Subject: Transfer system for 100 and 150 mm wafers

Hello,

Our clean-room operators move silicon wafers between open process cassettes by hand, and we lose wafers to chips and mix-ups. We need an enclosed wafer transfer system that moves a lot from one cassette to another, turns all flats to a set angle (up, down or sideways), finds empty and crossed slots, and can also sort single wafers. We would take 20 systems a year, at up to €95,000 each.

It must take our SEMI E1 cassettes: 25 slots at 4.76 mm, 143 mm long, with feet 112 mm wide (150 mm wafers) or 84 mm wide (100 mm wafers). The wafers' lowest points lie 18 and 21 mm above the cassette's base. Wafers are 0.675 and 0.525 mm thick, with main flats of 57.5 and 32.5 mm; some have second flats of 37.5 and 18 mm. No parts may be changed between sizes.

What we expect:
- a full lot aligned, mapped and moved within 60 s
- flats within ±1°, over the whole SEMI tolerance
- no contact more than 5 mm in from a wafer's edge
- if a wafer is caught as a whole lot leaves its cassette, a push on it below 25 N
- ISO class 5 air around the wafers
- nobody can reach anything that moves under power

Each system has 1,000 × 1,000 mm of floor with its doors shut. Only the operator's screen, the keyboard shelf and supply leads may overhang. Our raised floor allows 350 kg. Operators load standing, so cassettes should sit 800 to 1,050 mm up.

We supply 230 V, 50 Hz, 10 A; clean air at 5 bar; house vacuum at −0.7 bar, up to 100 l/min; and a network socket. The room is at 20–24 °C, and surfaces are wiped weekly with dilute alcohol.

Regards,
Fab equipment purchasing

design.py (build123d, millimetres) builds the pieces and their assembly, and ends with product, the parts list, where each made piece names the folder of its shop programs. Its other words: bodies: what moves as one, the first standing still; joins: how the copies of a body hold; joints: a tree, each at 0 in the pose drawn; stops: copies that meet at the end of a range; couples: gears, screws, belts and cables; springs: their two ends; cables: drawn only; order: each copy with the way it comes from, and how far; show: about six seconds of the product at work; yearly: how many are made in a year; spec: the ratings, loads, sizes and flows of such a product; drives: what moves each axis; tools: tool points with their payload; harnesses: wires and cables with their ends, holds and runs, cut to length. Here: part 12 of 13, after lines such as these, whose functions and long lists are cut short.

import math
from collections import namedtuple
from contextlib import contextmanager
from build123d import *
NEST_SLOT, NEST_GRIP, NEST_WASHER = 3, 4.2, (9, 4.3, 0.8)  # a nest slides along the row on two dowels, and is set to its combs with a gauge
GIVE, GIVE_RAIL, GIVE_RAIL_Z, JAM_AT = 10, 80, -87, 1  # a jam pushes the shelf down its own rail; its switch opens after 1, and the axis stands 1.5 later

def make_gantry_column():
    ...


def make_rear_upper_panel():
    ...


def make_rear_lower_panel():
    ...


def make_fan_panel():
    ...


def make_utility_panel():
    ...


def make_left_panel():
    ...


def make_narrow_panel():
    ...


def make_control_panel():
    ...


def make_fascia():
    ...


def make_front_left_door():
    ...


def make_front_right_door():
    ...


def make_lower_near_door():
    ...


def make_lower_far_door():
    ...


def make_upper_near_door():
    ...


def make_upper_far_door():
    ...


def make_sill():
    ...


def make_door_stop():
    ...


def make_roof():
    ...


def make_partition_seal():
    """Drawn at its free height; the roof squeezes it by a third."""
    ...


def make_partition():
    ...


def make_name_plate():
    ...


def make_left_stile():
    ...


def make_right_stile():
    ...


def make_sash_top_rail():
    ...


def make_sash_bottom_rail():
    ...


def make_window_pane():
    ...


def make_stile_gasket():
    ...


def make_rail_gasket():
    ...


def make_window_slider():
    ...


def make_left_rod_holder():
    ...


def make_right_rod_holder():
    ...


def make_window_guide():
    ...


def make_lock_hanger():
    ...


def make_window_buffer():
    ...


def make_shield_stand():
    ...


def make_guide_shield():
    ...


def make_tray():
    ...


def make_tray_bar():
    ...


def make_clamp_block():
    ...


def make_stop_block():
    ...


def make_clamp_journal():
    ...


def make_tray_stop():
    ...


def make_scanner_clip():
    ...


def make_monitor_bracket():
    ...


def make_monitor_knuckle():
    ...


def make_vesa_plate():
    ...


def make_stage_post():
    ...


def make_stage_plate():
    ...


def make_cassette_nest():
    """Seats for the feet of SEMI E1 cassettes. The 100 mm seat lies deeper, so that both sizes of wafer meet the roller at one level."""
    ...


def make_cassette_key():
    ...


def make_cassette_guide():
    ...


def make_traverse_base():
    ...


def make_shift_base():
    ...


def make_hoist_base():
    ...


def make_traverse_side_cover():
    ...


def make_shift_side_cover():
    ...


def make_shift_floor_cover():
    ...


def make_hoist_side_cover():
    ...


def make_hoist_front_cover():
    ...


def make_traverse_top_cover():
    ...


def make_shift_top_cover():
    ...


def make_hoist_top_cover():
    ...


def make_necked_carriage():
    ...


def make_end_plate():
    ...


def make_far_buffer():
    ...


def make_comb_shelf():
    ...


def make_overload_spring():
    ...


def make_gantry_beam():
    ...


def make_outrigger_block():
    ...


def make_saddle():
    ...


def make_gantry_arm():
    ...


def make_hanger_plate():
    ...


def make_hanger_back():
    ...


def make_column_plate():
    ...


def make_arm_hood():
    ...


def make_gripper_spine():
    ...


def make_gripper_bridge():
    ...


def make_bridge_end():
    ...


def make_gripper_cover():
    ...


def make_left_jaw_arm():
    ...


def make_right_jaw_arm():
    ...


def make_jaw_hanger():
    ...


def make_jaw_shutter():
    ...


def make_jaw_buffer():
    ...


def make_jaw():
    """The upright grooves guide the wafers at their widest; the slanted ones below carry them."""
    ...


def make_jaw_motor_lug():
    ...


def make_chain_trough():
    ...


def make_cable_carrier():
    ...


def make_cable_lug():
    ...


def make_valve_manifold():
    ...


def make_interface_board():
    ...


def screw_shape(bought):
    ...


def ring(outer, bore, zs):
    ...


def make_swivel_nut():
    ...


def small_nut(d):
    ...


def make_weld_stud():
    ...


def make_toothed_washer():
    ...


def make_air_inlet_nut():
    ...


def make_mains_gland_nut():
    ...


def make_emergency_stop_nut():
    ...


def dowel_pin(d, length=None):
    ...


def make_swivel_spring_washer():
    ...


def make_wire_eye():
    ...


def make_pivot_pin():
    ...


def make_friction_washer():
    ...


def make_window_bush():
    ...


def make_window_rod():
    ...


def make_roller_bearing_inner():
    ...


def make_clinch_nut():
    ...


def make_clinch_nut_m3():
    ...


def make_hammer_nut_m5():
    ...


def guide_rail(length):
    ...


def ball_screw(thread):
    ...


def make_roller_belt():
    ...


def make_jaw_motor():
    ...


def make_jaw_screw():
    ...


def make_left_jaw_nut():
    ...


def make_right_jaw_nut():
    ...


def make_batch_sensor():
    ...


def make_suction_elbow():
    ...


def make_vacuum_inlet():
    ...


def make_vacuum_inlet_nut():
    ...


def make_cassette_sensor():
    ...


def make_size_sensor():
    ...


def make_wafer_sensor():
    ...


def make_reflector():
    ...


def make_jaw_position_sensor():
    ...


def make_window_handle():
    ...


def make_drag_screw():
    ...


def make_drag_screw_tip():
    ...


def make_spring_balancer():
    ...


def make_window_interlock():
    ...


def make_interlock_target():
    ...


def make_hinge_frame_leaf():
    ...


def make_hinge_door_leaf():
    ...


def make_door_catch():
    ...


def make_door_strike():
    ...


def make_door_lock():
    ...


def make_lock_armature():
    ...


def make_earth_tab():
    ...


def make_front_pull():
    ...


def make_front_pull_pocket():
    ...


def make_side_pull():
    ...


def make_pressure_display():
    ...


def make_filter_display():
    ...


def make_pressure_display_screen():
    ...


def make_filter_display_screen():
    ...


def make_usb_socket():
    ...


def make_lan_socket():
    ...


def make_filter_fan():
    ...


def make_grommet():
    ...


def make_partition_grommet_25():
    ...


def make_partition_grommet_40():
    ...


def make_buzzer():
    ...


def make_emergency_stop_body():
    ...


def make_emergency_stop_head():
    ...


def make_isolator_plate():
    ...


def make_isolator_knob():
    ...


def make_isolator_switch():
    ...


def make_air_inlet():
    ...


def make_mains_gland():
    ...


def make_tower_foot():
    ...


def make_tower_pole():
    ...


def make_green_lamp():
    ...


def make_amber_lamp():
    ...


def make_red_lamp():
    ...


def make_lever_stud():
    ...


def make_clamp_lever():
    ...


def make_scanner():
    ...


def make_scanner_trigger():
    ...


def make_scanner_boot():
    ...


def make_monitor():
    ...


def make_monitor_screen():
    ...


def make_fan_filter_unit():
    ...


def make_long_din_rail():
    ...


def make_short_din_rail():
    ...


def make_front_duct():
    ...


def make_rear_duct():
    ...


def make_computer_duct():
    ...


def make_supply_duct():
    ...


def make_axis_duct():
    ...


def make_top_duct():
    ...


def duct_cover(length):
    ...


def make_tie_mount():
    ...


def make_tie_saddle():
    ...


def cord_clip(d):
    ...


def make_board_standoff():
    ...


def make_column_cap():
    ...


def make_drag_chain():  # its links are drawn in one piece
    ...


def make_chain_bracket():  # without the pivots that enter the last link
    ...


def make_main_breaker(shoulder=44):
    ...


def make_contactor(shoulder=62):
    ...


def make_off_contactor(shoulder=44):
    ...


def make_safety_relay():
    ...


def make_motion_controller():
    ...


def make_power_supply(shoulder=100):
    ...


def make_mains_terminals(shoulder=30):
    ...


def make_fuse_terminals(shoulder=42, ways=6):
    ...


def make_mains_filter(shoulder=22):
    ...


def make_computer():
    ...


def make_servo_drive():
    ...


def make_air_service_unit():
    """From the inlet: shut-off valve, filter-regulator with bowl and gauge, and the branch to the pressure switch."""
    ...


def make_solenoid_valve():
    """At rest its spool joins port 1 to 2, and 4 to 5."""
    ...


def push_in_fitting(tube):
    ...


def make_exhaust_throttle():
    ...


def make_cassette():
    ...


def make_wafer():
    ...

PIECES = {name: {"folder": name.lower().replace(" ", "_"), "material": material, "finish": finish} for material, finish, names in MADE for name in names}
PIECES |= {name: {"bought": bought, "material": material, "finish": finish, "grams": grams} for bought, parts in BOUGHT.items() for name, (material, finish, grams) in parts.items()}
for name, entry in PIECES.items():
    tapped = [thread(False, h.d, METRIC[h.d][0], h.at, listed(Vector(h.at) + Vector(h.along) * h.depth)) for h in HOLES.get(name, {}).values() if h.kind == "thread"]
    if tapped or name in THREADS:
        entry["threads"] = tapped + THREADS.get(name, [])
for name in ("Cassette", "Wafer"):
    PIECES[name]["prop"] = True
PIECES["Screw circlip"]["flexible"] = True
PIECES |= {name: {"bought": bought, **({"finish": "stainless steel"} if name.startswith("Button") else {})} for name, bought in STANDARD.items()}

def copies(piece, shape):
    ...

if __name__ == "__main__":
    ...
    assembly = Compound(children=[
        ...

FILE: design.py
        *copies("Roller bearing inner", make_roller_bearing_inner()),  # Roller bearing inner
        *copies("Roller belt", make_roller_belt()),  # Roller belt
        *copies("Stage post", make_stage_post()),  # Stage post
        *copies("Stage plate", make_stage_plate()),  # Stage plate
        *copies("Cassette nest", make_cassette_nest()),  # Cassette nest
        *copies("Cassette sensor", make_cassette_sensor()),  # Cassette sensor
        *copies("Gantry column", make_gantry_column()),  # Gantry column
        *copies("Traverse base", make_traverse_base()),  # Traverse base
        *copies("Ball screw 390", ball_screw(390)),  # Ball screw 390
        *copies("End plate", make_end_plate()),  # End plate
        *copies("Traverse side cover", make_traverse_side_cover()),  # Traverse side cover
        *copies("Traverse top cover", make_traverse_top_cover()),  # Traverse top cover
        *copies("Gantry beam", make_gantry_beam()),  # Gantry beam
        *copies("Outrigger block", make_outrigger_block()),  # Outrigger block
        *copies("Chain trough", make_chain_trough()),  # Chain trough
        *copies("Drag chain", make_drag_chain()),  # Drag chain
        *copies("Chain bracket", make_chain_bracket()),  # Chain bracket
        *copies("Column cap", make_column_cap()),  # Column cap
        *copies("Saddle", make_saddle()),  # Saddle
        *copies("Gantry arm", make_gantry_arm()),  # Gantry arm
        *copies("Cable carrier", make_cable_carrier()),  # Cable carrier
        *copies("Shift base", make_shift_base()),  # Shift base
        *copies("Ball screw 225", ball_screw(225)),  # Ball screw 225
        *copies("Shift side cover", make_shift_side_cover()),  # Shift side cover
        *copies("Shift top cover", make_shift_top_cover()),  # Shift top cover
        *copies("Hanger back", make_hanger_back()),  # Hanger back
        *copies("Hanger plate", make_hanger_plate()),  # Hanger plate
        *copies("Column plate", make_column_plate()),  # Column plate
        *copies("Cable lug", make_cable_lug()),  # Cable lug
        *copies("Hoist base", make_hoist_base()),  # Hoist base
        *copies("Ball screw 200", ball_screw(200)),  # Ball screw 200
        *copies("Hoist side cover", make_hoist_side_cover()),  # Hoist side cover
        *copies("Hoist top cover", make_hoist_top_cover()),  # Hoist top cover
        *copies("Arm hood", make_arm_hood()),  # Arm hood
        *copies("Gripper spine", make_gripper_spine()),  # Gripper spine
        *copies("Gripper bridge", make_gripper_bridge()),  # Gripper bridge
        *copies("Left jaw arm", make_left_jaw_arm()),  # Left jaw arm
        *copies("Jaw", make_jaw()),  # Jaw
        *copies("Right jaw arm", make_right_jaw_arm()),  # Right jaw arm
        *copies("Jaw motor", make_jaw_motor()),  # Jaw motor
        *copies("Jaw screw", make_jaw_screw()),  # Jaw screw
        *copies("Jaw motor lug", make_jaw_motor_lug()),  # Jaw motor lug
        *copies("Left jaw nut", make_left_jaw_nut()),  # Left jaw nut
        *copies("Right jaw nut", make_right_jaw_nut()),  # Right jaw nut
        *copies("Bridge end", make_bridge_end()),  # Bridge end
        *copies("Gripper cover", make_gripper_cover()),  # Gripper cover
        *copies("Cassette", make_cassette()),  # Cassette
        *copies("Wafer", make_wafer()),  # Wafer
        *copies("Partition", make_partition()),  # Partition
        *copies("Hammer nut M5", make_hammer_nut_m5()),  # Hammer nut M5
        *copies("Servo drive", make_servo_drive()),  # Servo drive
        *copies("Long DIN rail", make_long_din_rail()),  # Long DIN rail
        *copies("Short DIN rail", make_short_din_rail()),  # Short DIN rail
        *copies("Main breaker", make_main_breaker()),  # Main breaker
        *copies("Mains filter", make_mains_filter()),  # Mains filter
        *copies("Mains terminals", make_mains_terminals()),  # Mains terminals
        *copies("Contactor", make_contactor()),  # Contactor
        *copies("Power supply", make_power_supply()),  # Power supply
        *copies("Fuse terminals", make_fuse_terminals()),  # Fuse terminals
        *copies("Safety relay", make_safety_relay()),  # Safety relay
        *copies("Motion controller", make_motion_controller()),  # Motion controller
        *copies("Computer", make_computer()),  # Computer
        *copies("Air service unit", make_air_service_unit()),  # Air service unit
        *copies("Valve manifold", make_valve_manifold()),  # Valve manifold
        *copies("Solenoid valve", make_solenoid_valve()),  # Solenoid valve
        *copies("Push-in fitting 4", push_in_fitting(4)),  # Push-in fitting 4
        *copies("Push-in fitting 6", push_in_fitting(6)),  # Push-in fitting 6
        *copies("Exhaust throttle", make_exhaust_throttle()),  # Exhaust throttle
        *copies("Board standoff", make_board_standoff()),  # Board standoff
        *copies("Interface board", make_interface_board()),  # Interface board
        *copies("Partition grommet 40", make_partition_grommet_40()),  # Partition grommet 40
        *copies("Partition grommet 25", make_partition_grommet_25()),  # Partition grommet 25
        *copies("Front duct", make_front_duct()),  # Front duct
        *copies("Rear duct", make_rear_duct()),  # Rear duct
        *copies("Computer duct", make_computer_duct()),  # Computer duct
        *copies("Supply duct", make_supply_duct()),  # Supply duct
        *copies("Axis duct", make_axis_duct()),  # Axis duct
        *copies("Top duct", make_top_duct()),  # Top duct
        *copies("Window pane", make_window_pane()),  # Window pane
        *copies("Stile gasket", make_stile_gasket()),  # Stile gasket
        *copies("Rail gasket", make_rail_gasket()),  # Rail gasket
        *copies("Sash bottom rail", make_sash_bottom_rail()),  # Sash bottom rail
        *copies("Sash top rail", make_sash_top_rail()),  # Sash top rail
        *copies("Left stile", make_left_stile()),  # Left stile
        *copies("Window slider", make_window_slider()),  # Window slider
        *copies("Wire eye", make_wire_eye()),  # Wire eye
        *copies("Window bush", make_window_bush()),  # Window bush
        *copies("Window rod", make_window_rod()),  # Window rod
        *copies("Drag screw", make_drag_screw()),  # Drag screw
        *copies("Drag screw tip", make_drag_screw_tip()),  # Drag screw tip
        *copies("Window buffer", make_window_buffer()),  # Window buffer
        *copies("Right stile", make_right_stile()),  # Right stile
        *copies("Window handle", make_window_handle()),  # Window handle
        *copies("Interlock target", make_interlock_target()),  # Interlock target
        *copies("Left rod holder", make_left_rod_holder()),  # Left rod holder
        *copies("Right rod holder", make_right_rod_holder()),  # Right rod holder
        *copies("Window guide", make_window_guide()),  # Window guide
        *copies("Lock hanger", make_lock_hanger()),  # Lock hanger
        *copies("Earth tab", make_earth_tab()),  # Earth tab
        *copies("Spring balancer", make_spring_balancer()),  # Spring balancer
        *copies("Rear upper panel", make_rear_upper_panel()),  # Rear upper panel
        *copies("Rear lower panel", make_rear_lower_panel()),  # Rear lower panel
        *copies("Fan panel", make_fan_panel()),  # Fan panel
        *copies("Filter fan", make_filter_fan()),  # Filter fan
        *copies("Utility panel", make_utility_panel()),  # Utility panel
        *copies("LAN socket", make_lan_socket()),  # LAN socket
        *copies("Isolator plate", make_isolator_plate()),  # Isolator plate
        *copies("Isolator knob", make_isolator_knob()),  # Isolator knob
        *copies("Isolator switch", make_isolator_switch()),  # Isolator switch
        *copies("Air inlet", make_air_inlet()),  # Air inlet
        *copies("Air inlet nut", make_air_inlet_nut()),  # Air inlet nut
        *copies("Mains gland", make_mains_gland()),  # Mains gland
        *copies("Mains gland nut", make_mains_gland_nut()),  # Mains gland nut
        *copies("Left panel", make_left_panel()),  # Left panel
        *copies("Narrow panel", make_narrow_panel()),  # Narrow panel
        *copies("Control panel", make_control_panel()),  # Control panel
        *copies("USB socket", make_usb_socket()),  # USB socket
        *copies("Emergency stop body", make_emergency_stop_body()),  # Emergency stop body
        *copies("Emergency stop head", make_emergency_stop_head()),  # Emergency stop head
        *copies("Emergency stop nut", make_emergency_stop_nut()),  # Emergency stop nut
        *copies("Grommet", make_grommet()),  # Grommet
        *copies("Buzzer", make_buzzer()),  # Buzzer
        *copies("Scanner clip", make_scanner_clip()),  # Scanner clip
        *copies("Fascia", make_fascia()),  # Fascia
        *copies("Pressure display", make_pressure_display()),  # Pressure display
        *copies("Pressure display screen", make_pressure_display_screen()),  # Pressure display screen
        *copies("Filter display", make_filter_display()),  # Filter display
        *copies("Filter display screen", make_filter_display_screen()),  # Filter display screen
        *copies("Window interlock", make_window_interlock()),  # Window interlock
        *copies("Sill", make_sill()),  # Sill
        *copies("Name plate", make_name_plate()),  # Name plate
        *copies("Door catch", make_door_catch()),  # Door catch
        *copies("Roof", make_roof()),  # Roof
        *copies("Fan filter unit", make_fan_filter_unit()),  # Fan filter unit
        *copies("Tower foot", make_tower_foot()),  # Tower foot
        *copies("Tower pole", make_tower_pole()),  # Tower pole
        *copies("Green lamp", make_green_lamp()),  # Green lamp
        *copies("Amber lamp", make_amber_lamp()),  # Amber lamp
        *copies("Red lamp", make_red_lamp()),  # Red lamp
        *copies("Tray bar", make_tray_bar()),  # Tray bar
        *copies("Tray", make_tray()),  # Tray
        *copies("Clamp journal", make_clamp_journal()),  # Clamp journal
        *copies("Clamp block", make_clamp_block()),  # Clamp block
        *copies("Pivot pin", make_pivot_pin()),  # Pivot pin
        *copies("Stop block", make_stop_block()),  # Stop block
        *copies("Tray stop", make_tray_stop()),  # Tray stop
        *copies("Lever stud", make_lever_stud()),  # Lever stud
        *copies("Clamp lever", make_clamp_lever()),  # Clamp lever
        *copies("Scanner", make_scanner()),  # Scanner
        *copies("Scanner trigger", make_scanner_trigger()),  # Scanner trigger
        *copies("Scanner boot", make_scanner_boot()),  # Scanner boot
        *copies("Monitor bracket", make_monitor_bracket()),  # Monitor bracket
        *copies("Friction washer", make_friction_washer()),  # Friction washer
        *copies("Monitor knuckle", make_monitor_knuckle()),  # Monitor knuckle
        *copies("VESA plate", make_vesa_plate()),  # VESA plate
        *copies("Monitor", make_monitor()),  # Monitor
        *copies("Monitor screen", make_monitor_screen()),  # Monitor screen
        *copies("Swivel spring washer", make_swivel_spring_washer()),  # Swivel spring washer
        *copies("Swivel nut", make_swivel_nut()),  # Swivel nut
        *copies("Tie mount", make_tie_mount()),  # Tie mount
        *copies("Duct cover 520", duct_cover(520)),  # Duct cover 520
        *copies("Duct cover 705", duct_cover(705)),  # Duct cover 705
        *copies("Duct cover 865", duct_cover(865)),  # Duct cover 865
        *copies("Duct cover 405", duct_cover(405)),  # Duct cover 405
        *copies("Front left door", make_front_left_door()),  # Front left door
        *copies("Clinch nut", make_clinch_nut()),  # Clinch nut
        *copies("Hinge frame leaf", make_hinge_frame_leaf()),  # Hinge frame leaf
        *copies("Hinge door leaf", make_hinge_door_leaf()),  # Hinge door leaf
        *copies("Front pull", make_front_pull()),  # Front pull
        *copies("Front pull pocket", make_front_pull_pocket()),  # Front pull pocket
        *copies("Door strike", make_door_strike()),  # Door strike
        *copies("Front right door", make_front_right_door()),  # Front right door
        *copies("Lower near door", make_lower_near_door()),  # Lower near door
        *copies("Side pull", make_side_pull()),  # Side pull
        *copies("Lower far door", make_lower_far_door()),  # Lower far door
        *copies("Upper near door", make_upper_near_door()),  # Upper near door
        *copies("Upper far door", make_upper_far_door()),  # Upper far door
        *copies("Cap screw M6x30", screw_shape("ISO4762 M6x30")),  # Cap screw M6x30
        *copies("Cap screw M6x20", screw_shape("ISO4762 M6x20")),  # Cap screw M6x20
        *copies("Cap screw M8x25", screw_shape("ISO4762 M8x25")),  # Cap screw M8x25
        *copies("Button screw M6x12", screw_shape("ISO7380 M6x12")),  # Button screw M6x12
        *copies("Button screw M5x10", screw_shape("ISO7380 M5x10")),  # Button screw M5x10
        *copies("Cap screw M3x12", screw_shape("ISO4762 M3x12")),  # Cap screw M3x12
        *copies("Cap screw M4x16", screw_shape("ISO4762 M4x16")),  # Cap screw M4x16
        *copies("Cap screw M3x30", screw_shape("ISO4762 M3x30")),  # Cap screw M3x30
        *copies("Cap screw M6x45", screw_shape("ISO4762 M6x45")),  # Cap screw M6x45
        *copies("Cap screw M5x16", screw_shape("ISO4762 M5x16")),  # Cap screw M5x16
        *copies("Set screw M3x4", screw_shape("ISO4026 M3x4")),  # Set screw M3x4
        *copies("Cap screw M4x20", screw_shape("ISO4762 M4x20")),  # Cap screw M4x20
        *copies("Button screw M3x6", screw_shape("ISO7380 M3x6")),  # Button screw M3x6
        *copies("Button screw M3x10", screw_shape("ISO7380 M3x10")),  # Button screw M3x10
        *copies("Cap screw M6x25", screw_shape("ISO4762 M6x25")),  # Cap screw M6x25
        *copies("Cap screw M5x20", screw_shape("ISO4762 M5x20")),  # Cap screw M5x20
        *copies("Dowel 3x10", dowel_pin(3)),  # Dowel 3x10
        *copies("Cap screw M3x25", screw_shape("ISO4762 M3x25")),  # Cap screw M3x25
        *copies("Cap screw M4x12", screw_shape("ISO4762 M4x12")),  # Cap screw M4x12
        *copies("Dowel 5x16", dowel_pin(5)),  # Dowel 5x16
        *copies("Cap screw M3x20", screw_shape("ISO4762 M3x20")),  # Cap screw M3x20
        *copies("Button screw M4x10", screw_shape("ISO7380 M4x10")),  # Button screw M4x10
        *copies("Cap screw M5x25", screw_shape("ISO4762 M5x25")),  # Cap screw M5x25
        *copies("Cap screw M2.5x8", screw_shape("ISO4762 M2.5x8")),  # Cap screw M2.5x8
        *copies("Cap screw M3x16", screw_shape("ISO4762 M3x16")),  # Cap screw M3x16
        *copies("Dowel 4x8", dowel_pin(4)),  # Dowel 4x8
        *copies("Cap screw M3x10", screw_shape("ISO4762 M3x10")),  # Cap screw M3x10
        *copies("Cap screw M5x30", screw_shape("ISO4762 M5x30")),  # Cap screw M5x30
        *copies("Button screw M4x16", screw_shape("ISO7380 M4x16")),  # Button screw M4x16
        *copies("Cap screw M8x40", screw_shape("ISO4762 M8x40")),  # Cap screw M8x40
        *copies("Cap screw M5x12", screw_shape("ISO4762 M5x12")),  # Cap screw M5x12
        *copies("Button screw M3x12", screw_shape("ISO7380 M3x12")),  # Button screw M3x12
        *copies("Button screw M4x8", screw_shape("ISO7380 M4x8")),  # Button screw M4x8
        *copies("Cap screw M8x20", screw_shape("ISO4762 M8x20")),  # Cap screw M8x20
        *copies("Cap screw M6x12", screw_shape("ISO4762 M6x12")),  # Cap screw M6x12
        *copies("Cap screw M3x8", screw_shape("ISO4762 M3x8")),  # Cap screw M3x8
        *copies("Button screw M5x12", screw_shape("ISO7380 M5x12")),  # Button screw M5x12
        *copies("Button screw M4x6", screw_shape("ISO7380 M4x6")),  # Button screw M4x6
        *copies("Button screw M4x12", screw_shape("ISO7380 M4x12")),  # Button screw M4x12
        *copies("Cap screw M4x25", screw_shape("ISO4762 M4x25")),  # Cap screw M4x25
        *copies("Set screw M4x8", screw_shape("ISO4026 M4x8")),  # Set screw M4x8
        *copies("Cap screw M8x55", screw_shape("ISO4762 M8x55")),  # Cap screw M8x55
        *copies("Button screw M5x8", screw_shape("ISO7380 M5x8")),  # Button screw M5x8
        *copies("Button screw M8x20", screw_shape("ISO7380 M8x20")),  # Button screw M8x20
        *copies("Cap screw M4x35", screw_shape("ISO4762 M4x35")),  # Cap screw M4x35
        *copies("Cap screw M6x40", screw_shape("ISO4762 M6x40")),  # Cap screw M6x40
        *copies("Button screw M5x6", screw_shape("ISO7380 M5x6")),  # Button screw M5x6
        *copies("Button screw M5x16", screw_shape("ISO7380 M5x16")),  # Button screw M5x16
        *copies("Guide rail 310", guide_rail(310)),  # Guide rail 310
        *copies("Guide rail 215", guide_rail(215)),  # Guide rail 215
        *copies("Size sensor", make_size_sensor()),  # Size sensor
        *copies("Nut M4", small_nut(4)),  # Nut M4
        *copies("Cassette key", make_cassette_key()),  # Cassette key
        *copies("Wafer sensor", make_wafer_sensor()),  # Wafer sensor
        *copies("Reflector", make_reflector()),  # Reflector
        *copies("Shield stand", make_shield_stand()),  # Shield stand
        *copies("Guide shield", make_guide_shield()),  # Guide shield
        *copies("Guide rail 360", guide_rail(360)),  # Guide rail 360
        *copies("Guide rail 195", guide_rail(195)),  # Guide rail 195
        *copies("Shift floor cover", make_shift_floor_cover()),  # Shift floor cover
        *copies("Clinch nut M3", make_clinch_nut_m3()),  # Clinch nut M3
        *copies("Guide rail 170", guide_rail(170)),  # Guide rail 170
        *copies("Guide rail 254", guide_rail(254)),  # Guide rail 254
        *copies("Jaw position sensor", make_jaw_position_sensor()),  # Jaw position sensor
        *copies("Jaw buffer", make_jaw_buffer()),  # Jaw buffer
        *copies("Jaw hanger", make_jaw_hanger()),  # Jaw hanger
        *copies("Cap screw M4x55", screw_shape("ISO4762 M4x55")),  # Cap screw M4x55
        *copies("Partition seal", make_partition_seal()),  # Partition seal
        *copies("Off contactor", make_off_contactor()),  # Off contactor
        *copies("Weld stud", make_weld_stud()),  # Weld stud
        *copies("Cord clip 8", cord_clip(8)),  # Cord clip 8
        *copies("Cord clip 6.5", cord_clip(6.5)),  # Cord clip 6.5
        *copies("Tie saddle", make_tie_saddle()),  # Tie saddle
        *copies("Toothed washer", make_toothed_washer()),  # Toothed washer
        *copies("Far buffer", make_far_buffer()),  # Far buffer
        *copies("Necked carriage", make_necked_carriage()),  # Necked carriage
        *copies("Hoist front cover", make_hoist_front_cover()),  # Hoist front cover
        *copies("Jaw shutter", make_jaw_shutter()),  # Jaw shutter
        *copies("Batch sensor", make_batch_sensor()),  # Batch sensor
        *copies("Suction elbow", make_suction_elbow()),  # Suction elbow
        *copies("Vacuum inlet", make_vacuum_inlet()),  # Vacuum inlet
        *copies("Vacuum inlet nut", make_vacuum_inlet_nut()),  # Vacuum inlet nut
        *copies("Comb shelf", make_comb_shelf()),  # Comb shelf
        *copies("Overload spring", make_overload_spring()),  # Overload spring
        *copies("Cassette guide", make_cassette_guide()),  # Cassette guide
        *copies("Door stop", make_door_stop()),  # Door stop
        *copies("Guide rail 80", guide_rail(GIVE_RAIL)),  # Guide rail 80
        *copies("Set screw M10x10", screw_shape("ISO4026 M10x10")),  # Set screw M10x10
        *copies("Washer M4", ring(*NEST_WASHER[:2], (0, NEST_WASHER[2]))),  # Washer M4
        *copies("Door lock", make_door_lock()),  # Door lock
        *copies("Lock armature", make_lock_armature()),  # Lock armature
    ])

product = {
    "name": "Batch wafer transfer system",
    "yearly": 20,
    "pieces": PIECES,
